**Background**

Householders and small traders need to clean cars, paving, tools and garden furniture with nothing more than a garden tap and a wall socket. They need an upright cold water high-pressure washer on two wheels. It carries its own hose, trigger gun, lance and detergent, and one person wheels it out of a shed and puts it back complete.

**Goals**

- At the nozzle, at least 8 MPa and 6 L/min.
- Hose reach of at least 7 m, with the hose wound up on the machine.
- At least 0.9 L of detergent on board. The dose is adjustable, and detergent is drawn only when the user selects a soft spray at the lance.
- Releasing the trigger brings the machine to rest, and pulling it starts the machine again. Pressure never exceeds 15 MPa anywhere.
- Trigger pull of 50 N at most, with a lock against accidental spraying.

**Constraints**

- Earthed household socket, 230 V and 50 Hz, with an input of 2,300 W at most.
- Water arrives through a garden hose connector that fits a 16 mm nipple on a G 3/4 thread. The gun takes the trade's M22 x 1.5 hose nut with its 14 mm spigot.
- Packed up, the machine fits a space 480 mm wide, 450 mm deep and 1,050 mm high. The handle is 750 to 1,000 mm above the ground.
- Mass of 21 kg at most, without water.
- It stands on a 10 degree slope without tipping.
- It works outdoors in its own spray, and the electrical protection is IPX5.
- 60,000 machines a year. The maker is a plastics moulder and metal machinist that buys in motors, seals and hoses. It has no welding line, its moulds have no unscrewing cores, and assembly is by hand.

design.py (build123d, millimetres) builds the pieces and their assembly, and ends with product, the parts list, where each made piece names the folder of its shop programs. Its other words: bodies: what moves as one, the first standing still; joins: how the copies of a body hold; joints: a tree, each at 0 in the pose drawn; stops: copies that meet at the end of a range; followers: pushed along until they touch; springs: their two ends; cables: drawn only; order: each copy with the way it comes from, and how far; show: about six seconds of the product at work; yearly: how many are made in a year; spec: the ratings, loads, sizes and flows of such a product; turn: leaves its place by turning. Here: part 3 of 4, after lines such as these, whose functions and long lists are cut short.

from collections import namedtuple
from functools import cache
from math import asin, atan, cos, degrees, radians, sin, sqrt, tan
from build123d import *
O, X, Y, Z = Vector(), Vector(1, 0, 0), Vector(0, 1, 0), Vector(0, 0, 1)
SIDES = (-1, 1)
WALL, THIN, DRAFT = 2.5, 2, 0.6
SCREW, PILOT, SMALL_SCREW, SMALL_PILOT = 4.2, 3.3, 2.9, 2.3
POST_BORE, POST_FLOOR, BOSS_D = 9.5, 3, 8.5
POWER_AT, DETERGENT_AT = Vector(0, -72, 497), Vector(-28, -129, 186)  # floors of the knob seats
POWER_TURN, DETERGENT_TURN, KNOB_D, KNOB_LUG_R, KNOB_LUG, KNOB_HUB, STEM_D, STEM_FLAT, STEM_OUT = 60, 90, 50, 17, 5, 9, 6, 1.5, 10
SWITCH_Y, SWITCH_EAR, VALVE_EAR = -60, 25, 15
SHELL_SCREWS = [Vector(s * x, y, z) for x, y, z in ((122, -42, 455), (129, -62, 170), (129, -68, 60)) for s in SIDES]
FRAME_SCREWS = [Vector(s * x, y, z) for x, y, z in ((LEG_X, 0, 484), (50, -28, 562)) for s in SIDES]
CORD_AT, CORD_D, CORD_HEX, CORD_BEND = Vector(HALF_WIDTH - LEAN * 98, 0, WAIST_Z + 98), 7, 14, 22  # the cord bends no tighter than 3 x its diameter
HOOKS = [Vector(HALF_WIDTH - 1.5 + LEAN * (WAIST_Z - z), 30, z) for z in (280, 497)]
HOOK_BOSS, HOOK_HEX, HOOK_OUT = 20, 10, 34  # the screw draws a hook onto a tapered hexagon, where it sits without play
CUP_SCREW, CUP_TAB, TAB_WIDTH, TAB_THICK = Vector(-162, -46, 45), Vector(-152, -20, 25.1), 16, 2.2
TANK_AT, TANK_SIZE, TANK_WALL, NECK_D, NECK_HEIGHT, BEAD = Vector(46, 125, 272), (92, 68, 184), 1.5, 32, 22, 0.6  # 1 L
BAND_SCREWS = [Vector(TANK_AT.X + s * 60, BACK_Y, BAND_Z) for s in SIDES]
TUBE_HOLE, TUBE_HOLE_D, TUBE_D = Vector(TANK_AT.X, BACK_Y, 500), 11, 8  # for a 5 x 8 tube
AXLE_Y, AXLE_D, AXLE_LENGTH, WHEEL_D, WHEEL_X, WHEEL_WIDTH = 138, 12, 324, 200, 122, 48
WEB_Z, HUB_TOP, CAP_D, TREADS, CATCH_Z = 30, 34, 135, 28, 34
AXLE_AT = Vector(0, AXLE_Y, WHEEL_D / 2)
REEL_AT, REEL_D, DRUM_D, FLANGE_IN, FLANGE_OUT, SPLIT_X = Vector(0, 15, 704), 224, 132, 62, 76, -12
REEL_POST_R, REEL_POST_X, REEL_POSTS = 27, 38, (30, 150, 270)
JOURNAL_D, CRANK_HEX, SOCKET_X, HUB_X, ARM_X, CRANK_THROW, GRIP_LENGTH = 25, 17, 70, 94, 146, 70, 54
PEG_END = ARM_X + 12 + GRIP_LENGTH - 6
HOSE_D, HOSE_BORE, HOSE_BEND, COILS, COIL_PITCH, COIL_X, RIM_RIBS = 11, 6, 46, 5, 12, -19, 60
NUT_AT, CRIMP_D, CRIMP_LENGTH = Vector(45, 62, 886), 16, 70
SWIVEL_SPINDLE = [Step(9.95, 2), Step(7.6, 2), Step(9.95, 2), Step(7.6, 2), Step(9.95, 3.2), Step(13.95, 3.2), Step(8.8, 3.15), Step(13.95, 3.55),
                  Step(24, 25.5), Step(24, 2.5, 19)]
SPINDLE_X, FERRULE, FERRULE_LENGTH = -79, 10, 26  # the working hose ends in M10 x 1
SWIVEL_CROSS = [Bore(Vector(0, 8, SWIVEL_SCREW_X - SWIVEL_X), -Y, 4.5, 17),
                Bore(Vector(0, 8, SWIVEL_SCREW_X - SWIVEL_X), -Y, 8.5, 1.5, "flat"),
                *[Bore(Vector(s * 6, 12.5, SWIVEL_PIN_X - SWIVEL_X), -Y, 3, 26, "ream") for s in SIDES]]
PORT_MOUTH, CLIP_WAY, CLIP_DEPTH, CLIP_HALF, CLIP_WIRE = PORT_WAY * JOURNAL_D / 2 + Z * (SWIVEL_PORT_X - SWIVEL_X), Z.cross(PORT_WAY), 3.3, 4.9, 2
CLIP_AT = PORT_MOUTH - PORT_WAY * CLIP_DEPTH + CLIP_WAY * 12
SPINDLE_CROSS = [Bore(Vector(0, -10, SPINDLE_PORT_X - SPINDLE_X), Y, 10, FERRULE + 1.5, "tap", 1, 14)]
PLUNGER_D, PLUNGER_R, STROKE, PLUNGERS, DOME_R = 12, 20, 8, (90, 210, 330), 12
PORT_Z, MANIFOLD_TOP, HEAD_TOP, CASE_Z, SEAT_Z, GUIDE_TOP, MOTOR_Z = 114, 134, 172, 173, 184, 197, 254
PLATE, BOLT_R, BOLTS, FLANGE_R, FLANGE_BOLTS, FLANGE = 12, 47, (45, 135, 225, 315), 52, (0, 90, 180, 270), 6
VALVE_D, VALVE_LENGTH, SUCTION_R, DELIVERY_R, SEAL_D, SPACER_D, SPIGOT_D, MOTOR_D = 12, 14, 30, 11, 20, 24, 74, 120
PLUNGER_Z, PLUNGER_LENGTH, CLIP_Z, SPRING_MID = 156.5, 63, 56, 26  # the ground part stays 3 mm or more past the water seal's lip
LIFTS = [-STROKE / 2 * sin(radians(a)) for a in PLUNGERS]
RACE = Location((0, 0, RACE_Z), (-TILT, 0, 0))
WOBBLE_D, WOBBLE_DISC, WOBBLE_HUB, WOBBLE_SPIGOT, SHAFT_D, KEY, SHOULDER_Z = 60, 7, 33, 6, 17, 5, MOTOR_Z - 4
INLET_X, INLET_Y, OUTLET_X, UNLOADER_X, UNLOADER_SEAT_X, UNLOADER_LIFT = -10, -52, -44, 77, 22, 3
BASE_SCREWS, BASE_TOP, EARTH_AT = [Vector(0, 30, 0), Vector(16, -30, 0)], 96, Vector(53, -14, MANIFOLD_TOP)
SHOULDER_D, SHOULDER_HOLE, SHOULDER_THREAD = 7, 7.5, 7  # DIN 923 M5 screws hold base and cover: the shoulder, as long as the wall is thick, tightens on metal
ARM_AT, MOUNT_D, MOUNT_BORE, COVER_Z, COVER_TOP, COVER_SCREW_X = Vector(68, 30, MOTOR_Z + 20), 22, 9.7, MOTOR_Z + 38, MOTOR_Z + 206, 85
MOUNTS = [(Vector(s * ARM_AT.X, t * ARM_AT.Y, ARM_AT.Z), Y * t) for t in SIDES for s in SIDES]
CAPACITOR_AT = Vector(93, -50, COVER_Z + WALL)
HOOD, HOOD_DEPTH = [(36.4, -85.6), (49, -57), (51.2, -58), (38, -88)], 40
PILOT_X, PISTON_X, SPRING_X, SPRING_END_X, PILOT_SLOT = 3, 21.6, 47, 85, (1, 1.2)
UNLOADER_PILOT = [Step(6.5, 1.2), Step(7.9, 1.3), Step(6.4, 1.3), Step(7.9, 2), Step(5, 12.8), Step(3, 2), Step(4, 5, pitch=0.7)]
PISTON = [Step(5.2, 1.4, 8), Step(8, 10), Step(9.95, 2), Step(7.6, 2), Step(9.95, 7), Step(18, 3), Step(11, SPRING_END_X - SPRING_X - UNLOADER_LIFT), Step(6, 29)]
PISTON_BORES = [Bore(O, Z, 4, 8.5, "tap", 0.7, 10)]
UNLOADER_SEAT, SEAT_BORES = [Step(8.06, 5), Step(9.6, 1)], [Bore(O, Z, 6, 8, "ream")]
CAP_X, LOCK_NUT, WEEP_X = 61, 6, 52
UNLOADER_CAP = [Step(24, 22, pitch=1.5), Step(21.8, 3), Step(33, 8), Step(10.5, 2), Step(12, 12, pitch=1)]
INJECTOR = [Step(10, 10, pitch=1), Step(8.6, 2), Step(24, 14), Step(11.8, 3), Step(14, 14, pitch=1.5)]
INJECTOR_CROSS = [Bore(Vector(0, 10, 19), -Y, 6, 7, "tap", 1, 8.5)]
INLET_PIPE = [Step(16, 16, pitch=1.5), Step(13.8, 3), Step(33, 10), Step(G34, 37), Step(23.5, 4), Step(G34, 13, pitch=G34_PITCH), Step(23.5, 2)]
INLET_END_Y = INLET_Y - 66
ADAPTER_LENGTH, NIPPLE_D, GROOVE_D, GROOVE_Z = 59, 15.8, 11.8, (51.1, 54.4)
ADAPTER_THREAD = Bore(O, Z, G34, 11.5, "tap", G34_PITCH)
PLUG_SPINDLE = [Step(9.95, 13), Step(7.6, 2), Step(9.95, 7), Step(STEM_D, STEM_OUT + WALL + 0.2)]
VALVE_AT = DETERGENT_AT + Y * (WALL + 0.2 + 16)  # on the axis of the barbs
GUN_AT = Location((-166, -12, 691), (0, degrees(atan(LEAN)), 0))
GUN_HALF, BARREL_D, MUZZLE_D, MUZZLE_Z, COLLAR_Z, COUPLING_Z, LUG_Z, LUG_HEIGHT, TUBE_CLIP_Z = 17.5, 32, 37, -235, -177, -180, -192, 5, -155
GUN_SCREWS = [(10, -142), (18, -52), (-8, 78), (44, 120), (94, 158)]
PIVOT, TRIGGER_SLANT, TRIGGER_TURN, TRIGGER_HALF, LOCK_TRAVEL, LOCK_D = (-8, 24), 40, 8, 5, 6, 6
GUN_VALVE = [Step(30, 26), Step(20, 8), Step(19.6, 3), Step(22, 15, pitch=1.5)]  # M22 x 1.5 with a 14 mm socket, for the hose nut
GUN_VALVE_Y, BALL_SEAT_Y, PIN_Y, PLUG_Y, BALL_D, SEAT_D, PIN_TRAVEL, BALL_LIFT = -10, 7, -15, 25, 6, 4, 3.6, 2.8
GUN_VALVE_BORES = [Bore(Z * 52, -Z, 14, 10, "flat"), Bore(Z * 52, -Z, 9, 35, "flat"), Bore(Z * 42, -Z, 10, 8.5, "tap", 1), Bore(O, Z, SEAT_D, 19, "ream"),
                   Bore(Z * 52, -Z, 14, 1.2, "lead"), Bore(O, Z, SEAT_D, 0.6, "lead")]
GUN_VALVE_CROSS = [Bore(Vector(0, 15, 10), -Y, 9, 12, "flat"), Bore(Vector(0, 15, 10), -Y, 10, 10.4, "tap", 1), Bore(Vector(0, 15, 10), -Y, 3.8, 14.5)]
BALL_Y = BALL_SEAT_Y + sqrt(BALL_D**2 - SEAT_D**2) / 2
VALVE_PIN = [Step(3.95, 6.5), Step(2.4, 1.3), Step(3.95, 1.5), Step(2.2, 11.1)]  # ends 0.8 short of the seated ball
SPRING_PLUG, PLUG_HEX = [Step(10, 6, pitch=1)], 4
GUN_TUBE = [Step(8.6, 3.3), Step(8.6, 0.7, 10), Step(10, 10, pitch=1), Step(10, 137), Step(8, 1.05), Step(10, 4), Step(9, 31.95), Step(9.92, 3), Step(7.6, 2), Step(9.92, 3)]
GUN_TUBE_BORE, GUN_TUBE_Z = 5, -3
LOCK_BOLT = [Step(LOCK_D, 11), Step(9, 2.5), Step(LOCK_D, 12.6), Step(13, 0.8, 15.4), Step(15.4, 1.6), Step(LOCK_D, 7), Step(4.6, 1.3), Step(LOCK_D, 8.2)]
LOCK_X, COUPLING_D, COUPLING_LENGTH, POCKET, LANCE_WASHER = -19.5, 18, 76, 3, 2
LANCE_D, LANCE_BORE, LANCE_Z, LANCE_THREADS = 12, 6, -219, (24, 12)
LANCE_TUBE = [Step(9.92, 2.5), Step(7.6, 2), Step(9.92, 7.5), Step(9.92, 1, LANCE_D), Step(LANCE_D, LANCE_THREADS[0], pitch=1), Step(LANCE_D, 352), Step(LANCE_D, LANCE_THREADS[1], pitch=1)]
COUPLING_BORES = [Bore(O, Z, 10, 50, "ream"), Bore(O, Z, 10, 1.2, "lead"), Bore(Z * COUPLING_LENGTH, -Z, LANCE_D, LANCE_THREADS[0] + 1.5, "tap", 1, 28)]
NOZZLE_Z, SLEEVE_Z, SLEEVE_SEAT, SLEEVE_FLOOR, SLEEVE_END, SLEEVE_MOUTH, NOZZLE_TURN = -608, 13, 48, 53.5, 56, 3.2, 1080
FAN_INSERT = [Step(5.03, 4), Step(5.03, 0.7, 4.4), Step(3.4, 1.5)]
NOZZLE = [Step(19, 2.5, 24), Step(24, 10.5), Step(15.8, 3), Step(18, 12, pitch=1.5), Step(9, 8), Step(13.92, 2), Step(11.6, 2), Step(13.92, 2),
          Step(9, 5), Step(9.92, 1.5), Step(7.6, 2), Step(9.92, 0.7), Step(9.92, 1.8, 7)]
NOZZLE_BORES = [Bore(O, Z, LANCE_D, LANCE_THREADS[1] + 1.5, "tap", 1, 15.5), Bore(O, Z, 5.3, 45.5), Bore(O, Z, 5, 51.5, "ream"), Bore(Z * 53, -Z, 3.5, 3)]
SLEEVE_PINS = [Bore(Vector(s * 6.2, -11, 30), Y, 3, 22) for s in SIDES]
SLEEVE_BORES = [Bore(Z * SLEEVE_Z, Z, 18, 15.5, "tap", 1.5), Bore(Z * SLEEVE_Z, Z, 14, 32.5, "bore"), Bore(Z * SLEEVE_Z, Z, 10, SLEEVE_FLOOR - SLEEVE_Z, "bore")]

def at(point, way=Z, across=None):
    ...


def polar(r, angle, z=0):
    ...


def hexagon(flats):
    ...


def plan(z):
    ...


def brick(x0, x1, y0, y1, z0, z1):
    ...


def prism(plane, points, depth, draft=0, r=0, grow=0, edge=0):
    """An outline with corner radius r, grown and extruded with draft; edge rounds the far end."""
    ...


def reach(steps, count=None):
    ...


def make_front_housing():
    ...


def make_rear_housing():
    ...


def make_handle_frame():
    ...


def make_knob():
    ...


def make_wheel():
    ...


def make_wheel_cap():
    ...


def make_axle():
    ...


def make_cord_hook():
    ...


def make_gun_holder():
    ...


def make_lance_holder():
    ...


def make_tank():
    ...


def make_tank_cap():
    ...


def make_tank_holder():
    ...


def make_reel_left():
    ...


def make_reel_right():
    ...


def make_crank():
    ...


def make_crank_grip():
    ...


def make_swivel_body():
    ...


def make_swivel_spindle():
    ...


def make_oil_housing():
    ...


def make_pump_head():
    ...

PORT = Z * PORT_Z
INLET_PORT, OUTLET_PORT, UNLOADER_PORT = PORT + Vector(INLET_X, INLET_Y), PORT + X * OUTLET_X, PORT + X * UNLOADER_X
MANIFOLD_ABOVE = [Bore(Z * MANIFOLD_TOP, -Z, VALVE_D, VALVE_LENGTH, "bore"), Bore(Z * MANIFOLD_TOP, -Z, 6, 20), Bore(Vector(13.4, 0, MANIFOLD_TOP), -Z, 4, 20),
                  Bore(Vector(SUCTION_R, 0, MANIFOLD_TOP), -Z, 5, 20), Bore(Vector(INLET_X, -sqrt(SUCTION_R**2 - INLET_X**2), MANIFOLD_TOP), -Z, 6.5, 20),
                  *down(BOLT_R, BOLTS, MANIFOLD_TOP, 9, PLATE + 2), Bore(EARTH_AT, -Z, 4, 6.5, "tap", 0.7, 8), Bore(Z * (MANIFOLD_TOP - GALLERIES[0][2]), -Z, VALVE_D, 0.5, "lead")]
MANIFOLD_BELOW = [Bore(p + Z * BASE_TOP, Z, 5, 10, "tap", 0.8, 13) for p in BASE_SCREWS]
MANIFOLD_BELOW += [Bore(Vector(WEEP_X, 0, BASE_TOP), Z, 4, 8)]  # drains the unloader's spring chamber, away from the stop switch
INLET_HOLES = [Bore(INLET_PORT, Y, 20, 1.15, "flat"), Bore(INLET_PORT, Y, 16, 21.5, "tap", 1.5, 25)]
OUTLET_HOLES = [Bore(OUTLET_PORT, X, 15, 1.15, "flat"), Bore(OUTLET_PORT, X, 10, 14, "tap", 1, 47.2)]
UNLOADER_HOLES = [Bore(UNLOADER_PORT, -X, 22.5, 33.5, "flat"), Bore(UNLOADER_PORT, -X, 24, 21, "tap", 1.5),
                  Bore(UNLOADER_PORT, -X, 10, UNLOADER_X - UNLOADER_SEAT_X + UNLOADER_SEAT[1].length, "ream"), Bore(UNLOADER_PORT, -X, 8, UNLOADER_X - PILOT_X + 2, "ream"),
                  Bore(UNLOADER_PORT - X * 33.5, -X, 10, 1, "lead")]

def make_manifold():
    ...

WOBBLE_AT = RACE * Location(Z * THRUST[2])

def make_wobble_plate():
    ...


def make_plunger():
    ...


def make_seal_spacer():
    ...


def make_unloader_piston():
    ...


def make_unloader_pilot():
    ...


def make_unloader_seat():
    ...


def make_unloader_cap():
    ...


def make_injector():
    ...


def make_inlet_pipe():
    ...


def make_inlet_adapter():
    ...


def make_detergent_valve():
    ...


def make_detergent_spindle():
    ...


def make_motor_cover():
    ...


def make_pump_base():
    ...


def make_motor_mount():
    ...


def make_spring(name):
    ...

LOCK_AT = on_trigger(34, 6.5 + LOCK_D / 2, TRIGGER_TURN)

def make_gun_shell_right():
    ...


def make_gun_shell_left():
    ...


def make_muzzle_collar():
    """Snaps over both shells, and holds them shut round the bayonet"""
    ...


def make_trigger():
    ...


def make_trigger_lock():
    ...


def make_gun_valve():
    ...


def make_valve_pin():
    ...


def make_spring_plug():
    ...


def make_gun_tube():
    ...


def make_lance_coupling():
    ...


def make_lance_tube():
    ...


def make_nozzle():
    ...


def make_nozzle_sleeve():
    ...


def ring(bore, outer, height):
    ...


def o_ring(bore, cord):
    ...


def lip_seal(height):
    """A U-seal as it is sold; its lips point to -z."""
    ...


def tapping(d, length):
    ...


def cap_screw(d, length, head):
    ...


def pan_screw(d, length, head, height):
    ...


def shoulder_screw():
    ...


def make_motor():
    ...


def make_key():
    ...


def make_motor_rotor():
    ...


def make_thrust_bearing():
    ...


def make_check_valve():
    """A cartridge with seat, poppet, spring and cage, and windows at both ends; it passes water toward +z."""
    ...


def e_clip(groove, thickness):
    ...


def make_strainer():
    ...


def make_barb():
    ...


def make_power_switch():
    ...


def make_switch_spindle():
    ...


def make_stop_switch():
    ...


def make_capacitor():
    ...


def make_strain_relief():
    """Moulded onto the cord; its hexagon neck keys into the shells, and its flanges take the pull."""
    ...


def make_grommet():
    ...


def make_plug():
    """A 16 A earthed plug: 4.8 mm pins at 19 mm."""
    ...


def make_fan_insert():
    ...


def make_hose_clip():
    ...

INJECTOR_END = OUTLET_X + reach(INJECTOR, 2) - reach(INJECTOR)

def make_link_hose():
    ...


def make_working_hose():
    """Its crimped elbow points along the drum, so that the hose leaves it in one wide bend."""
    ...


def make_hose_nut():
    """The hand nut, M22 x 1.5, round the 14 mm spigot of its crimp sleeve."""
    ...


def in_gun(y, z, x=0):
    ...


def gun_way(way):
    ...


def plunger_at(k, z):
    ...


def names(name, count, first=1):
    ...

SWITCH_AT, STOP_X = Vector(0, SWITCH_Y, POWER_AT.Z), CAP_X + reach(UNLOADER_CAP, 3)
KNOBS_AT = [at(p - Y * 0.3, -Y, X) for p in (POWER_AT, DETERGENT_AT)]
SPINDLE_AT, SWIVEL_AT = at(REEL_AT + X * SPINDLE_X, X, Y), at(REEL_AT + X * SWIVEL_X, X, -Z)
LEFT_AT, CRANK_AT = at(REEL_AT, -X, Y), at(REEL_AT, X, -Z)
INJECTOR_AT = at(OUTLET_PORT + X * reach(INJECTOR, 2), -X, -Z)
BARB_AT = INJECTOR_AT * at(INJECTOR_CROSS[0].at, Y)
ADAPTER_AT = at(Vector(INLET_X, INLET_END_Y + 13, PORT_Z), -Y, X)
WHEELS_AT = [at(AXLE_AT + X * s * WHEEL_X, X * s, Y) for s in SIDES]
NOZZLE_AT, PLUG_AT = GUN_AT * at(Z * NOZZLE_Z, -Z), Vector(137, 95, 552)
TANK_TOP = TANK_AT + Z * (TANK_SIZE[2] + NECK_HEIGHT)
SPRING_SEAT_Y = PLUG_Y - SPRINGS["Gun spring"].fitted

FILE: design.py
if __name__ == "__main__":
    knob, wheel, wheel_cap, hook, plunger, spacer = make_knob(), make_wheel(), make_wheel_cap(), make_cord_hook(), make_plunger(), make_seal_spacer()
    mount, valve, screw, small_screw = make_motor_mount(), make_check_valve(), tapping(SCREW, 19), tapping(SMALL_SCREW, 13)
    assembly = Compound(children=[
        make_front_housing(),  # Front housing-1
        make_rear_housing(),  # Rear housing-1
        make_handle_frame(),  # Handle frame-1
        *[place * knob for place in KNOBS_AT],  # Knob
        *[place * Pos(Z * 1) * ring(KNOB_HUB + 0.05, KNOB_HUB + 1.2, 5) for place in KNOBS_AT],  # Knob ring
        at(AXLE_AT - X * AXLE_LENGTH / 2, X) * make_axle(),  # Axle-1
        *[place * wheel for place in WHEELS_AT],  # Wheel

        *[place * wheel_cap for place in WHEELS_AT],  # Wheel cap
        *[place * Pos(Z * (HUB_TOP + 0.2)) * ring(AXLE_D, 24, 2) for place in WHEELS_AT],  # Axle retainer
        *[at(p, X, Y) * hook for p in HOOKS],  # Cord hook
        GUN_AT * make_gun_holder(),  # Gun holder-1
        make_lance_holder(),  # Lance holder-1
        Pos(TANK_AT) * make_tank(),  # Tank-1
        Pos(TANK_TOP) * make_tank_cap(),  # Tank cap-1
        make_tank_holder(),  # Tank holder-1
        at(TUBE_HOLE, Y) * make_grommet(),  # Grommet-1
        *[at(p + Y * POST_FLOOR, Y) * screw for p in SHELL_SCREWS + FRAME_SCREWS],  # Screw
        *[at(p + X * (HOOK_BOSS + POST_FLOOR), X) * screw for p in HOOKS],  # Screw
        *[LEFT_AT * at(polar(REEL_POST_R, a, POST_FLOOR - REEL_POST_X)) * screw for a in REEL_POSTS],  # Screw
        *[CRANK_AT * at(Z * (SOCKET_X + POST_FLOOR)) * screw],  # Screw

        *[place * tapping(SCREW, 13) for place in (at(CUP_SCREW - X * POST_FLOOR, -X), CRANK_AT * at(Vector(CRANK_THROW, 0, PEG_END + 1)))],  # Short screw
        *[at(p + Y * POST_FLOOR, Y) * tapping(SCREW, 13) for p in BAND_SCREWS],  # Short screw
        CRANK_AT * at(Vector(CRANK_THROW, 0, PEG_END)) * ring(4.3, 12, 1),  # Grip washer-1
        LEFT_AT * make_reel_left(),  # Reel left-1
        at(REEL_AT, X, -Y) * make_reel_right(),  # Reel right-1
        CRANK_AT * make_crank(),  # Crank-1
        CRANK_AT * at(Vector(CRANK_THROW, 0, ARM_X + 12.3)) * make_crank_grip(),  # Crank grip-1
        SWIVEL_AT * make_swivel_body(),  # Swivel body-1
        SPINDLE_AT * make_swivel_spindle(),  # Swivel spindle-1
        *[SPINDLE_AT * at(Z * (reach(SWIVEL_SPINDLE, k) + 1)) * o_ring(7.5, 1.5) for k in (1, 3)],  # O-ring 7.5
        *[SWIVEL_AT * at(b.at - Y * 2.5, -Y) * ring(0, 3, 20) for b in SWIVEL_CROSS[2:4]],  # Swivel pin
        SWIVEL_AT * at(SWIVEL_CROSS[1].at - Y * 1.5, Y) * tapping(SCREW, 32),  # Swivel screw-1
        at(REEL_AT, X, Y) * make_working_hose(),  # Working hose-1
        Pos(NUT_AT) * make_hose_nut(),  # Hose nut-1
        make_link_hose(),  # Link hose-1
        SWIVEL_AT * at(CLIP_AT, -CLIP_WAY, Z) * make_hose_clip(),  # Hose clip-1
        Pos(Z * MOTOR_Z) * make_motor(),  # Motor-1
        Pos(Z * MOTOR_Z) * make_motor_rotor(),  # Motor rotor-1
        Pos(Z * (MOTOR_Z - 3.3)) * o_ring(69.5, 2.6),  # Motor O-ring-1
        Pos(Z * SHOULDER_Z) * make_key(),  # Key-1
        WOBBLE_AT * make_wobble_plate(),  # Wobble plate-1
        RACE * make_thrust_bearing(),  # Thrust bearing-1
        make_oil_housing(),  # Oil housing-1
        *[Pos(plunger_at(k, PLUNGER_Z)) * plunger for k in range(3)],  # Plunger
        *[Pos(plunger_at(k, PLUNGER_Z + CLIP_Z)) * e_clip(10, 1.2) for k in range(3)],  # E-clip
        *[Pos(plunger_at(k, SEAT_Z + SPRING_MID)) * ring(13, 24, 2.5) for k in range(3)],  # Spring washer
        Pos(polar(PLUNGER_R, PLUNGERS[0], SEAT_Z)) * make_spring("Lead plunger spring"),  # Lead plunger spring-1
        *[Pos(polar(PLUNGER_R, a, SEAT_Z)) * make_spring("Plunger spring") for a in PLUNGERS[1:]],  # Plunger spring
        *[at(polar(PLUNGER_R, a, CASE_Z + 6), -Z) * lip_seal(4) for a in PLUNGERS],  # Oil seal
        *[Pos(polar(PLUNGER_R, a, HEAD_TOP - 2)) * Rot(Z=a - 90) * spacer for a in PLUNGERS],  # Seal spacer
        *[Pos(polar(PLUNGER_R, a, HEAD_TOP - 7)) * lip_seal(5) for a in PLUNGERS],  # Water seal
        make_pump_head(),  # Pump head-1
        *[Pos(polar(SUCTION_R, a, MANIFOLD_TOP)) * valve for a in PLUNGERS],  # Check valve
        *[at(polar(DELIVERY_R, a, MANIFOLD_TOP + VALVE_LENGTH), -Z) * valve for a in PLUNGERS],  # Check valve
        *[at(Z * MANIFOLD_TOP, -Z) * valve],  # Check valve
        make_manifold(),  # Manifold-1
        Pos(EARTH_AT) * (ring(4.3, 8, 0.8) + brick(-2, 2, -14, -3, 0, 0.8)),  # Earth tag-1
        Pos(EARTH_AT + Z * 0.8) * pan_screw(4, 6, 8, 3.1),  # Earth screw-1
        Pos(Z * (MANIFOLD_TOP - 0.75)) * o_ring(39, 2),  # Inner gallery ring-1
        Pos(Z * (MANIFOLD_TOP - 0.75)) * o_ring(75, 2),  # Outer gallery ring-1
        *[at(polar(BOLT_R, a, MANIFOLD_TOP - PLATE), -Z) * cap_screw(8, 70, 13) for a in BOLTS],  # Head bolt
        *[at(polar(FLANGE_R, a, MOTOR_Z - FLANGE), -Z) * cap_screw(6, 16, 10) for a in FLANGE_BOLTS],  # Flange bolt
        at(PORT + X * PISTON_X, X) * make_unloader_piston(),  # Unloader piston-1
        at(PORT + X * PILOT_X, X) * make_unloader_pilot(),  # Unloader pilot-1
        at(PORT + X * (PILOT_X + reach(UNLOADER_PILOT, 2) + 0.65), X) * o_ring(6.3, 1),  # Pilot O-ring-1
        *[at(PORT + X * (PISTON_X + reach(PISTON, 3) + 1), X) * o_ring(7.5, 1.5)],  # O-ring 7.5
        at(PORT + X * SPRING_X, X) * make_spring("Unloader spring"),  # Unloader spring-1
        at(PORT + X * (UNLOADER_SEAT_X - reach(UNLOADER_SEAT)), X) * make_unloader_seat(),  # Unloader seat-1
        at(PORT + X * CAP_X, X, Y) * make_unloader_cap(),  # Unloader cap-1
        at(UNLOADER_PORT, X, Y) * (prism(plan(0), hexagon(30), LOCK_NUT) - ring(0, 24, LOCK_NUT)),  # Unloader nut-1
        at(PORT + X * STOP_X, X, Z) * make_stop_switch(),  # Stop switch-1
        at(PORT + X * (PISTON_X + reach(PISTON)), X) * ring(0, 4, 9),  # Stop button-1
        INJECTOR_AT * make_injector(),  # Injector-1
        at(OUTLET_PORT + X * 0.55, X) * o_ring(11.5, 1.5),  # Outlet O-ring-1
        BARB_AT * make_barb(),  # Barb-1
        at(INLET_PORT + Y * reach(INLET_PIPE, 2), -Y, X) * make_inlet_pipe(),  # Inlet pipe-1
        at(INLET_PORT + Y * 0.55, Y) * o_ring(16.5, 1.5),  # Inlet O-ring-1
        at(Vector(INLET_X, INLET_END_Y, PORT_Z), -Y) * make_strainer(),  # Strainer-1
        ADAPTER_AT * make_inlet_adapter(),  # Inlet adapter-1
        ADAPTER_AT * at(Z * sum(GROOVE_Z) / 2) * o_ring(11.5, 2.5),  # Nipple O-ring-1
        make_pump_base(),  # Pump base-1
        Pos(Z * COVER_Z) * make_motor_cover(),  # Motor cover-1
        *[at(p + Z * (BASE_TOP - WALL), -Z) * shoulder_screw() for p in BASE_SCREWS],  # Pan screw
        *[at(Vector(s * COVER_SCREW_X, 0, COVER_Z + WALL)) * shoulder_screw() for s in SIDES],  # Pan screw
        *[at(p, way) * mount for p, way in MOUNTS],  # Motor mount
        Pos(CAPACITOR_AT) * make_capacitor(),  # Capacitor-1
        at(CAPACITOR_AT - Z * WALL, -Z) * (prism(plan(0), hexagon(13), 6.8) + ring(8, 12.2, 9.2) - ring(0, 8, 7)),  # Capacitor nut-1
        at(SWITCH_AT, -Y, X) * make_power_switch(),  # Power switch-1
        at(SWITCH_AT, -Y, X) * make_switch_spindle(),  # Switch spindle-1
        *[at(SWITCH_AT + Vector(s * SWITCH_EAR, 3), Y) * tapping(SMALL_SCREW, 9.5) for s in SIDES],  # Switch screw
        at(CORD_AT, X, Z) * make_strain_relief(),  # Strain relief-1
        at(PLUG_AT, Z, Vector(1, 1, 0)) * make_plug(),  # Mains plug-1
        at(VALVE_AT, -Y, X) * make_detergent_valve(),  # Detergent valve-1
        at(VALVE_AT + Y * 6, -Y, X) * make_detergent_spindle(),  # Detergent spindle-1
        *[at(VALVE_AT + Y * (5 - reach(PLUG_SPINDLE, 1)), Y) * o_ring(7.5, 1.5)],  # O-ring 7.5
        *[at(VALVE_AT + Vector(0, 1.5, s * VALVE_EAR), Y) * small_screw for s in SIDES],  # Small screw
        GUN_AT * make_gun_shell_right(),  # Gun shell right-1
        GUN_AT * make_gun_shell_left(),  # Gun shell left-1
        *[GUN_AT * at(Vector(-POST_FLOOR, *p), -X) * small_screw for p in GUN_SCREWS],  # Small screw
        GUN_AT * make_muzzle_collar(),  # Muzzle collar-1
        GUN_AT * make_trigger(),  # Trigger-1
        GUN_AT * at(Vector(-12, *PIVOT), X) * ring(0, 5, 24),  # Pivot pin-1
        GUN_AT * at(Vector(LOCK_X, *LOCK_AT), X) * make_trigger_lock(),  # Trigger lock-1
        GUN_AT * at(Vector(LOCK_X + reach(LOCK_BOLT, 6) + 0.65, *LOCK_AT), X) * o_ring(4.5, 1),  # Lock O-ring-1
        GUN_AT * at(Y * GUN_VALVE_Y, Y, X) * make_gun_valve(),  # Gun valve-1
        GUN_AT * at(Y * PIN_Y, Y) * make_valve_pin(),  # Valve pin-1
        GUN_AT * at(Y * (PIN_Y + reach(VALVE_PIN, 1) + 0.65), Y) * o_ring(2.3, 1),  # Pin O-ring-1
        GUN_AT * at(Y * BALL_Y) * Solid.make_sphere(BALL_D / 2),  # Ball-1
        GUN_AT * at(Y * SPRING_SEAT_Y, Y) * make_spring("Gun spring"),  # Gun spring-1
        GUN_AT * at(Y * PLUG_Y, Y) * make_spring_plug(),  # Spring plug-1
        GUN_AT * at(Z * GUN_TUBE_Z, -Z) * make_gun_tube(),  # Gun tube-1
        GUN_AT * at(Z * TUBE_CLIP_Z) * e_clip(8, 1),  # Tube clip-1
        GUN_AT * at(Z * (COUPLING_Z + LANCE_WASHER)) * make_spring("Lance spring"),  # Lance spring-1
        GUN_AT * at(Z * COUPLING_Z) * ring(10.5, 20, LANCE_WASHER),  # Lance washer-1
        *[GUN_AT * at(Z * (GUN_TUBE_Z - reach(GUN_TUBE, -2) - 1)) * o_ring(7.5, 1.5)],  # O-ring 7.5
        GUN_AT * at(Z * COUPLING_Z, -Z, X) * make_lance_coupling(),  # Lance coupling-1
        GUN_AT * at(Z * LANCE_Z, -Z) * make_lance_tube(),  # Lance tube-1
        NOZZLE_AT * make_nozzle(),  # Nozzle-1
        NOZZLE_AT * at(Z * (reach(NOZZLE, 6) + 1)) * o_ring(11.5, 1.5),  # Nozzle O-ring-1
        *[NOZZLE_AT * at(Z * (reach(NOZZLE, 10) + 1)) * o_ring(7.5, 1.5)],  # O-ring 7.5
        *[GUN_AT * at(Z * (LANCE_Z - reach(LANCE_TUBE, 1) - 1)) * o_ring(7.5, 1.5)],  # O-ring 7.5
        NOZZLE_AT * at(Z * (reach(NOZZLE) - reach(FAN_INSERT))) * make_fan_insert(),  # Fan insert-1
        NOZZLE_AT * make_nozzle_sleeve(),  # Nozzle sleeve-1
        *[NOZZLE_AT * at(b.at + Y * 2, Y) * ring(0, 3.08, 18) for b in SLEEVE_PINS],  # Nozzle pin
    ])


# ---------------------------------------------------------------- Product
def threads(steps=(), bores=()):
    male = [{"male": True, "d": s.d, "pitch": s.pitch, "from": Z * reach(steps, k), "to": Z * reach(steps, k + 1)} for k, s in enumerate(steps) if s.pitch]
    return male + [{"male": False, "d": b.d, "pitch": b.pitch, "from": b.at, "to": b.at + b.way * b.depth} for b in bores if b.pitch]


def thread(male, d, pitch, start, end):
    return {"male": male, "d": d, "pitch": pitch, "from": start, "to": end}


def made(material, finish, *pieces):
    return {name: {"folder": name.lower().replace(" ", "_"), "material": material, "finish": finish} for name in pieces}


def bought(name, finish, material, grams, **more):
    return {"bought": name, "finish": finish, "material": material, "grams": grams, **more}


def joint(name, kind, on, point, axis, span=None, **more):
    return {"name": name, "type": kind, "on": on, "moves": name, "at": point, "axis": axis, **({"range": span} if span else {}), **more}


def cable(d, finish, *points, end="frame"):
    return {"d": d, "finish": finish, "through": [[end if k == len(points) else "frame", Vector(p), Vector(way).normalized()] for k, (p, way) in enumerate(points, 1)]}


def put(copies, way=None, travel=0, **more):
    return {"put": copies.split(", ") if isinstance(copies, str) else copies, **({"from": way, "travel": travel} if way else {}), **more}


def group(name, *steps):
    return {"group": name, "steps": list(steps)}


def hank():
    (x0, y, z0), (x1, _, z1) = HOOKS
    z0, z1, tip, wide, points = z0 + 50, z1 - 1, CORD_AT + X * 9, CORD_BEND + CORD_D, []
    for out, r in ((19, wide), (12, wide), (5, wide), (5, CORD_BEND), (12, CORD_BEND), (19, CORD_BEND)):
        low, mid, high = x0 + out, (x0 + x1) / 2 + out, x1 + out
        points += [((low, y - r, z0), -Z), ((low, y, z0 - r), Y), ((low, y + r, z0), Z), ((mid, y + r - 17, 410), Z),
                   ((high, y + r, z1), Z), ((high, y, z1 + r), -Y), ((high, y - r, z1), -Z), ((mid, y - r + 17, 410), -Z)]
    start = [(tip, X), (tip + (X - Z) * CORD_BEND, -Z)]
    tail = [((x0 + 13, y - 15, z0 + 10), -Z), ((x0 + 13, y + 10, z0 - 15), Y), ((x0 + 20, y + 36, z0 + 10), Z), ((x0 + 22, y + 20, 410), Z), ((x1 + 8, y + 52, z1), Z + Y * 0.3)]
    return start + points[1:] + tail + [(PLUG_AT, Z)]


BODY, DARK, ACCENT = "#2f343a plastic", "black plastic", "#e0a416 plastic"
pieces = {
    **made("PP", ACCENT, "Front housing", "Wheel cap"),
    **made("PP", BODY, "Rear housing", "Handle frame", "Cord hook", "Gun holder", "Lance holder", "Tank holder", "Tank cap", "Reel left", "Reel right", "Pump base"),
    **made("PP", DARK, "Wheel", "Crank grip"),
    **made("PP V0", DARK, "Motor cover"),
    **made("ABS", DARK, "Knob"),
    **made("PA6-GF30", DARK, "Crank", "Inlet adapter", "Gun shell right", "Gun shell left", "Lance coupling", "Nozzle sleeve"),
    **made("PA6-GF30", ACCENT, "Trigger", "Trigger lock"),
    **made("PA6", DARK, "Muzzle collar"),
    **made("acetal (POM)", "white plastic", "Detergent valve"),
    **made("HDPE", "white plastic", "Tank"),
    **made("rubber NR", "black rubber", "Motor mount"),
    **made("aluminium A380", "aluminium", "Oil housing"),
    **made("aluminium 6061-T6", "aluminium", "Pump head", "Manifold", "Unloader cap", "Inlet pipe"),
    **made("steel C45", "steel", "Wobble plate"),
    **made("mild steel S235", "zinc steel", "Axle"),
    **made("stainless steel 420", "stainless steel", "Plunger"),
    **made("stainless steel 303", "stainless steel", "Valve pin", "Nozzle", "Unloader seat"),
    **made("stainless steel 304", "stainless steel", "Gun tube", "Lance tube", "Gun spring", "Lance spring"),
    **made("spring steel", "steel", "Plunger spring", "Lead plunger spring"),
    **made("spring steel", "zinc steel", "Unloader spring"),
    **made("brass C360", "brass", "Swivel body", "Swivel spindle", "Seal spacer", "Unloader pilot", "Unloader piston", "Injector", "Detergent spindle", "Gun valve", "Spring plug"),
    # The pump's machine screws carry a locking patch, and the O-rings are NBR
    **{name: {"bought": size} for name, size in {
        "Screw": "TAPPING 4.2x19", "Short screw": "TAPPING 4.2x13", "Swivel screw": "TAPPING 4.2x32", "Small screw": "TAPPING 2.9x13", "Switch screw": "TAPPING 2.9x9.5",
        "Head bolt": "ISO4762 M8x70", "Flange bolt": "ISO4762 M6x16", "Earth screw": "ISO7045 M4x6", "Capacitor nut": "ISO7040 M8", "E-clip": "DIN6799 10",
        "Spring washer": "ISO7089 M12", "Swivel pin": "ISO2338 3x20", "Pivot pin": "ISO2338 5x24",
        "Motor O-ring": "ORING 69.5x2.6", "Outer gallery ring": "ORING 75x2",
        "Outlet O-ring": "ORING 11.5x1.5", "Inlet O-ring": "ORING 16.5x1.5", "Nipple O-ring": "ORING 11.5x2.5", "Lock O-ring": "ORING 4.5x1", "Pin O-ring": "ORING 2.3x1"}.items()},

    # Hard rings, which the pump's pressure can't push into their gaps
    **{name: {"bought": size, "material": "rubber NBR 90 Shore A"} for name, size in {
        "O-ring 7.5": "ORING 7.5x1.5", "Inner gallery ring": "ORING 39x2", "Pilot O-ring": "ORING 6.3x1", "Nozzle O-ring": "ORING 11.5x1.5"}.items()},
    **{name: {"bought": size, "finish": "stainless steel", "material": "stainless steel"} for name, size in {"Lance washer": "ISO7089 M10", "Tube clip": "DIN6799 8"}.items()},
    "Motor": bought(MOTOR := "induction motor 230 V 2000 W 2800 rpm, with fan, shaft seal, earth stud and thermal protector", "aluminium", "aluminium", 8900,
                    threads=[thread(False, 6, 1, polar(FLANGE_R, a), polar(FLANGE_R, a, 13)) for a in FLANGE_BOLTS]
                    + [thread(False, 5, 0.8, p := Vector(s * COVER_SCREW_X, 0, COVER_Z - MOTOR_Z), p - Z * 13) for s in SIDES]),
    "Motor rotor": bought(MOTOR, "steel", "steel", 700),
    "Power switch": bought(SWITCH := "rotary switch, two poles, 250 V 16 A, sealed, with detent", DARK, "PA6", 40),
    "Switch spindle": bought(SWITCH, "white plastic", "acetal", 2),
    "Stop switch": bought(STOP := "microswitch, normally closed, 250 V 16 A, in a sealed box", DARK, "PA6", 25, threads=[thread(False, 12, 1, O, Z * 15)]),
    "Stop button": bought(STOP, "red plastic", "acetal", 1),
    "Capacitor": bought("motor run capacitor 40 uF 450 V, in a sealed plastic case, with M8 stud and leads", "white plastic", "PP", 150, threads=[thread(True, 8, 1.25, O, Z * -12)]),
    "Strain relief": bought("cord strain relief with a 14 mm hexagon neck, moulded onto the 7 mm cord", DARK, "PVC", 4),
    "Mains plug": bought("moulded plug 250 V 16 A with earth, on 5 m of 3 x 1 mm2 cord", DARK, "PVC", 50),
    "Pan screw": bought("slotted pan head screw with shoulder, DIN 923 M5 x 2.5", "zinc steel", "steel", 3.5, threads=[thread(True, 5, 0.8, Z * -WALL, Z * (-WALL - SHOULDER_THREAD))]),
    "Earth tag": bought("tinned toothed ring terminal M4", "zinc steel", "brass", 0.5),
    "Unloader nut": bought("thin lock nut M24 x 1.5, 30 across flats", "zinc steel", "steel", 16, threads=[thread(False, 24, 1.5, O, Z * LOCK_NUT)]),
    "Hose clip": bought("U-clip of 2 mm stainless spring wire, for a 10 mm hose spigot", "stainless steel", "stainless steel", 1.5),
    "Fan insert": bought("flat fan nozzle insert, 25 degrees, size 032 (1.12 mm), hardened stainless, 5 mm press-in", "stainless steel", "stainless steel 420", 0.7),
    "Ball": bought("stainless valve ball 6 mm", "stainless steel", "stainless steel 420", 1),
    "Nozzle pin": bought("stainless grooved pin ISO 8740 3 x 18", "stainless steel", "stainless steel", 1),
    "Knob ring": bought("spring clamp ring for a 9 mm knob hub", "zinc steel", "spring steel", 0.6),
    "Grommet": bought("rubber grommet 8 x 11 for a 2.5 mm wall", "black rubber", "rubber EPDM", 0.5),
    "Key": bought("parallel key DIN 6885 5x5x14", "steel", "steel", 3),
    "Thrust bearing": bought("thrust ball bearing 51206, 30 x 52 x 16", "steel", "steel", 140),
    "Oil seal": bought("rod seal 12 x 20 x 4, NBR", "black rubber", "rubber NBR", 2),
    "Water seal": bought("high-pressure U-seal 12 x 20 x 5, NBR and fabric", "black rubber", "rubber NBR", 2),
    "Check valve": bought("check valve cartridge 12 x 14 with seal, 20 MPa", "stainless steel", "stainless steel", 4),
    "Barb": bought("non-return hose barb M6, with ball and spring", "brass", "brass", 7, threads=[thread(True, 6, 1, O, Z * -6)]),
    "Strainer": bought("inlet strainer with sealing rim, for G 3/4", "black rubber", "rubber EPDM", 3),
    "Axle retainer": bought("push-on retainer clip for a 12 mm shaft", "zinc steel", "spring steel", 3),
    "Grip washer": bought("large washer 4.3 x 12 x 1", "zinc steel", "steel", 1),
    "Link hose": bought("high-pressure hose DN6, 20 MPa, 0.6 m, with crimped elbow nut and 60 degree sealing cone, and a 10 mm plug-in spigot with O-ring", "black rubber", "TPU", 160,
                        threads=[thread(False, 14, 1.5, p := PORT + X * INJECTOR_END, p + X * 14)]),
    "Working hose": bought("high-pressure hose DN6, 20 MPa, 8 m, least bend radius 40 mm, with a swivelling male elbow", "black rubber", "TPU", 900,
                           threads=[thread(True, 10, 1, p := SPINDLE_CROSS[0].at + Z * SPINDLE_X, p + Y * FERRULE)]),
    "Hose nut": bought("crimped hose end with hand nut M22 x 1.5 and O-ring", DARK, "PA6", 70),  # sold on the working hose
}
for name, listed in {"Swivel spindle": threads((), SPINDLE_CROSS), "Unloader cap": threads(UNLOADER_CAP),
                     "Unloader pilot": threads(UNLOADER_PILOT), "Unloader piston": threads((), PISTON_BORES),
                     "Manifold": threads((), MANIFOLD_ABOVE + MANIFOLD_BELOW + INLET_HOLES + OUTLET_HOLES + UNLOADER_HOLES), "Injector": threads(INJECTOR, INJECTOR_CROSS),
                     "Inlet pipe": threads(INLET_PIPE), "Inlet adapter": threads((), [ADAPTER_THREAD]), "Gun valve": threads(GUN_VALVE, GUN_VALVE_BORES + GUN_VALVE_CROSS),
                     "Spring plug": threads(SPRING_PLUG), "Gun tube": threads(GUN_TUBE), "Lance coupling": threads((), COUPLING_BORES),
                     "Lance tube": threads(LANCE_TUBE), "Nozzle": threads(NOZZLE, NOZZLE_BORES), "Nozzle sleeve": threads((), SLEEVE_BORES)}.items():
    pieces[name]["threads"] = listed

GX, GY, GZ = map(gun_way, (X, Y, Z))
TERMINAL = lambda x, z: (SWITCH_AT + Vector(x, 34, z), -Y)
MOTOR_TERMINAL = lambda x: [((x, -79, COVER_Z - HOOD_DEPTH), Z), ((x, -70, MOTOR_Z + 20), Y)]  # from below, under the hood
CORD_END = CORD_AT - X * 20
product = {
    "name": "Cold water high-pressure washer with hose reel",
    "yearly": 60000,
    "pieces": pieces,
    "bodies": {
        "frame": ["Rear housing-1"],
        "motor": ["Motor rotor-1", "Key-1", "Wobble plate-1", "Thrust bearing-1"],  # the bearing's lower washer only wobbles, and doesn't turn
        **{f"plunger {k}": [f"Plunger-{k}", f"E-clip-{k}", f"Spring washer-{k}"] for k in (1, 2, 3)},
        "unloader": ["Unloader piston-1", "Unloader pilot-1", "Pilot O-ring-1", "O-ring 7.5-3"],
        "stop button": ["Stop button-1"],
        "power": ["Knob-1", "Knob ring-1", "Switch spindle-1"],
        "detergent": ["Knob-2", "Knob ring-2", "Detergent spindle-1", "O-ring 7.5-4"],
        "left wheel": ["Wheel-1", "Wheel cap-1"],
        "right wheel": ["Wheel-2", "Wheel cap-2"],
        "reel": ["Reel left-1", "Reel right-1", "Crank-1", "Swivel spindle-1", "Working hose-1", "Short screw-2", "Grip washer-1", *names("O-ring 7.5", 2), *names("Screw", 4, 13)],
        "grip": ["Crank grip-1"],
        "gun": ["Gun shell right-1", "Gun shell left-1", "Pivot pin-1", "Gun valve-1", "Gun spring-1", "Spring plug-1", "Gun tube-1", "Tube clip-1", "O-ring 7.5-5",
                "Muzzle collar-1", "Lance spring-1", *names("Small screw", 5, 3)],
        "lance washer": ["Lance washer-1"],
        "lance": ["Lance coupling-1", "Lance tube-1", "Nozzle-1", "Fan insert-1", "Nozzle O-ring-1", *names("O-ring 7.5", 2, 6)],
        "trigger": ["Trigger-1"],
        "valve pin": ["Valve pin-1", "Pin O-ring-1"],
        "ball": ["Ball-1"],
        "lock": ["Trigger lock-1", "Lock O-ring-1"],
        "nozzle": ["Nozzle sleeve-1", *names("Nozzle pin", 2)],
        "plug": ["Mains plug-1"],
    },
    "joins": [
        ["Wobble plate-1", "Motor rotor-1", "press"], ["Thrust bearing-1", "Wobble plate-1", "press"],
        # A knob is pushed on, and its spring ring clamps the slit hub on the stem
        ["Knob-1", "Switch spindle-1", "press"], ["Knob-2", "Detergent spindle-1", "press"], *[[f"Knob ring-{k}", f"Knob-{k}", "clamp"] for k in (1, 2)],
        ["Tank cap-1", "Tank-1", "snap"], ["Tank-1", "Rear housing-1", "rests"], ["Gun holder-1", "Rear housing-1", "snap"], ["Gun holder-1", "Front housing-1", "snap"],
        ["Hose nut-1", "Handle frame-1", "snap"],  # parked; in use it is screwed onto the gun valve
        *[[name, "Nozzle sleeve-1", "press"] for name in names("Nozzle pin", 2)], ["Fan insert-1", "Nozzle-1", "press"], ["Unloader seat-1", "Manifold-1", "press"],
        *[["Muzzle collar-1", f"Gun shell {name}-1", "snap"] for name in ("right", "left")], ["Hose clip-1", "Swivel body-1", "clamp"],
        # A valve goes in on its own seal, and is trapped between head and manifold
        *[[name, "Pump head-1", "press"] for name in names("Check valve", 6)], ["Check valve-7", "Manifold-1", "press"],
        *[[f"Wheel cap-{k}", f"Wheel-{k}", "snap"] for k in (1, 2)], *[[f"Axle retainer-{k}", "Axle-1", "clamp"] for k in (1, 2)],
        # Thread sealant, which also locks
        ["Gun tube-1", "Gun valve-1", "glue"], ["Lance tube-1", "Lance coupling-1", "glue"], ["Lance tube-1", "Nozzle-1", "glue"], ["Barb-1", "Injector-1", "glue"],
        ["Working hose-1", "Swivel spindle-1", "glue"], ["Unloader pilot-1", "Unloader piston-1", "glue"],
        ["Spring plug-1", "Gun valve-1", "glue"],
    ],
    "joints": [
        joint("power", "hinge", "frame", POWER_AT, Y, [0, POWER_TURN], holds_by=["Switch spindle-1", "Power switch-1"]),
        joint("detergent", "hinge", "frame", DETERGENT_AT, Y, [0, DETERGENT_TURN], holds_by=["O-ring 7.5-4", "Detergent valve-1"]),
        joint("motor", "hinge", "frame", Z * MOTOR_Z, Z),
        *[joint(f"plunger {k + 1}", "slide", "frame", plunger_at(k, PLUNGER_Z), Z, [-STROKE / 2 - LIFTS[k], STROKE / 2 - LIFTS[k]]) for k in range(3)],
        joint("unloader", "slide", "frame", PORT + X * UNLOADER_SEAT_X, X, [0, UNLOADER_LIFT], holds_by="load"),
        joint("stop button", "slide", "frame", PORT + X * STOP_X, X, [0, UNLOADER_LIFT]),
        *[joint(name, "hinge", "frame", place.position, X) for name, place in zip(("left wheel", "right wheel"), WHEELS_AT)],
        joint("reel", "hinge", "frame", REEL_AT, X, holds_by=["O-ring 7.5-1", "Swivel body-1"]),
        joint("grip", "hinge", "reel", REEL_AT + Vector(PEG_END, 0, -CRANK_THROW), X),
        joint("gun", "slide", "frame", GUN_AT.position, GZ, [0, 520], comes_out=True, lifts_off=True),
        joint("trigger", "hinge", "gun", in_gun(*PIVOT), GX, [0, TRIGGER_TURN], holds_by="hand"),
        *[joint(name, "slide", "gun", in_gun(0, 0), GY, [0, travel]) for name, travel in (("valve pin", PIN_TRAVEL), ("ball", BALL_LIFT))],
        joint("lock", "slide", "gun", in_gun(*LOCK_AT), -GX, [0, LOCK_TRAVEL], holds_by=["Lock O-ring-1", "Gun shell right-1"]),
        # The spring keeps the lugs in their pockets with 37 N; pushed in and turned 90 degrees, the lance pulls right out of the gun
        joint("lance", "turn-slide", "gun", in_gun(0, COUPLING_Z), -GZ, {"turn": [0, 90], "slide": [-POCKET, 0]}, after={"gun": 60, "lance.slide": -POCKET},
              holds_by=["Lance coupling-1", "Gun shell right-1"]),
        joint("lance washer", "slide", "gun", in_gun(0, COUPLING_Z), GZ, [0, POCKET]),
        joint("nozzle", "screw", "lance", NOZZLE_AT.position, -GZ, [0, NOZZLE_TURN], pitch=1.5, after={"gun": 60}, holds_by=["Nozzle O-ring-1", "Nozzle sleeve-1"]),
        joint("plug", "hinge", "frame", PLUG_AT, Z, slack=True),  # it is free at the end of its cord
    ],
    "stops": [{"joint": name, "at": value, "between": pair} for name, values, pair in (
        ("power", (0, POWER_TURN), ["Knob-1", "Front housing-1"]), ("detergent", (0, DETERGENT_TURN), ["Knob-2", "Front housing-1"]),
        ("unloader", (0,), ["Unloader piston-1", "Unloader seat-1"]), ("unloader", (UNLOADER_LIFT,), ["Unloader piston-1", "Unloader cap-1"]),
        ("gun", (0,), ["Nozzle sleeve-1", "Lance holder-1"]), ("nozzle", (0,), ["Nozzle sleeve-1", "Nozzle-1"]), ("nozzle", (NOZZLE_TURN,), ["Nozzle pin-1", "Nozzle-1"]),
        ("lance.turn", (0, 90), ["Lance coupling-1", "Gun shell right-1"]), ("lance.slide", (-POCKET, 0), ["Lance coupling-1", "Gun shell right-1"]),
        ("trigger", (0, TRIGGER_TURN), ["Trigger-1", "Gun shell right-1"]), ("ball", (0,), ["Ball-1", "Gun valve-1"]),
        ("lock", (0,), ["Trigger lock-1", "Gun shell right-1"]), ("lock", (LOCK_TRAVEL,), ["Trigger lock-1", "Gun shell left-1"])) for value in values],
    "followers": [*[{"joint": f"plunger {k}", "between": [f"Plunger-{k}", "Thrust bearing-1"], "toward": 1} for k in (1, 2, 3)],
                  {"joint": "stop button", "between": ["Stop button-1", "Unloader piston-1"], "toward": -1},
                  {"joint": "lance washer", "between": ["Lance washer-1", "Lance coupling-1"], "toward": -1},
                  {"joint": "valve pin", "between": ["Valve pin-1", "Trigger-1"], "toward": -1},
                  {"joint": "ball", "between": ["Ball-1", "Valve pin-1"], "toward": -1}],
    "springs": [*[{"copy": name, "from": ["frame", polar(PLUNGER_R, PLUNGERS[k], SEAT_Z)], "to": [f"plunger {k + 1}", plunger_at(k, SEAT_Z + SPRING_MID)]}
                  for k, name in enumerate(["Lead plunger spring-1", *names("Plunger spring", 2)])],
                {"copy": "Unloader spring-1", "from": ["frame", PORT + X * SPRING_END_X], "to": ["unloader", PORT + X * SPRING_X]},
                {"copy": "Lance spring-1", "from": ["gun", in_gun(0, TUBE_CLIP_Z)], "to": ["lance washer", in_gun(0, COUPLING_Z + LANCE_WASHER)]},
                {"copy": "Gun spring-1", "from": ["gun", in_gun(PLUG_Y, 0)], "to": ["ball", in_gun(SPRING_SEAT_Y, 0)]}],
    "cables": [
        cable(CORD_D, "black rubber", (CORD_END, X), *hank(), end="plug"),
        # The tie round the cord
        cable(3, "black plastic", *[((x, y, 410), way) for x, y, way in ((144, 30, Y), (156, 47, X), (169, 30, -Y), (156, 13, -X), (144, 29, Y))]),
        cable(HOSE_D, "black rubber", (REEL_AT + Vector(COIL_X + COILS * COIL_PITCH, (DRUM_D + HOSE_D) / 2), Z), (NUT_AT - Z * CRIMP_LENGTH, Z)),
        # Live and neutral to the switch, earth to motor and manifold; live goes on through the stop switch; then the capacitor's leads.
        # The motor's own protector and the socket's 16 A fuse guard the circuit.
        cable(2.5, "brown plastic", (CORD_END, -X), ((108, -8, 415), Z), ((76, -8, 458), Z - X), ((40, -12, 480), -X), TERMINAL(12, -10)),
        cable(2.5, "blue plastic", (CORD_END, -X), ((108, -3, 415), Z), ((76, -3, 460), Z - X), ((40, -8, 502), -X), TERMINAL(12, 10)),
        cable(2.5, "green plastic", (CORD_END, -X), ((121, -20, 290), -Z), ((60, -80, 236), -X), *MOTOR_TERMINAL(20)),
        cable(2.5, "green plastic", (EARTH_AT + Vector(0, -13, 0.8), -Y), ((46, -72, 200), Z), *MOTOR_TERMINAL(20)),
        cable(2.5, "brown plastic", (TERMINAL(4, -10)[0], Y), ((60, -16, 470), X), ((128, -20, 330), -Z), ((128, -20, 280), -Z), ((116, 4, 170), -Z),
              (PORT + Vector(STOP_X + 30, 5, 14), -Z)),
        cable(2.5, "brown plastic", (PORT + Vector(STOP_X + 22, -5, 14), Z), ((70, -70, 200), Z - X), *MOTOR_TERMINAL(12)),
        cable(2.5, "blue plastic", (TERMINAL(4, 10)[0], Y), ((60, -20, 476), X), ((122, -25, 330), -Z), ((122, -25, 280), -Z), ((60, -84, 231), -X), *MOTOR_TERMINAL(4)),
        *[cable(2, "black plastic", (CAPACITOR_AT + Vector(0, s * 8, 95), Z), ((124, -34 + s * 3, 350), -Z), ((124, -34 + s * 3, 280), -Z), ((50, -90, 230 + s * 3), -X),
                *MOTOR_TERMINAL(s * 4 - 10)) for s in SIDES],
        # Detergent tubes
        cable(TUBE_D, "clear", (TANK_AT + Z * 8, Z), (TANK_TOP + Z * 3, Z), (TUBE_HOLE, -Y), ((84, 50, 450), -Z), ((130, 30, 293), -Z), ((80, -60, 200), -Y - X), (VALVE_AT + X * 24, -X)),
        cable(TUBE_D, "clear", (VALVE_AT - X * 24, -X), ((-70, -80, 150), Y - Z), ((BARB_AT * Location(Z * 19)).position, Y)),
    ],
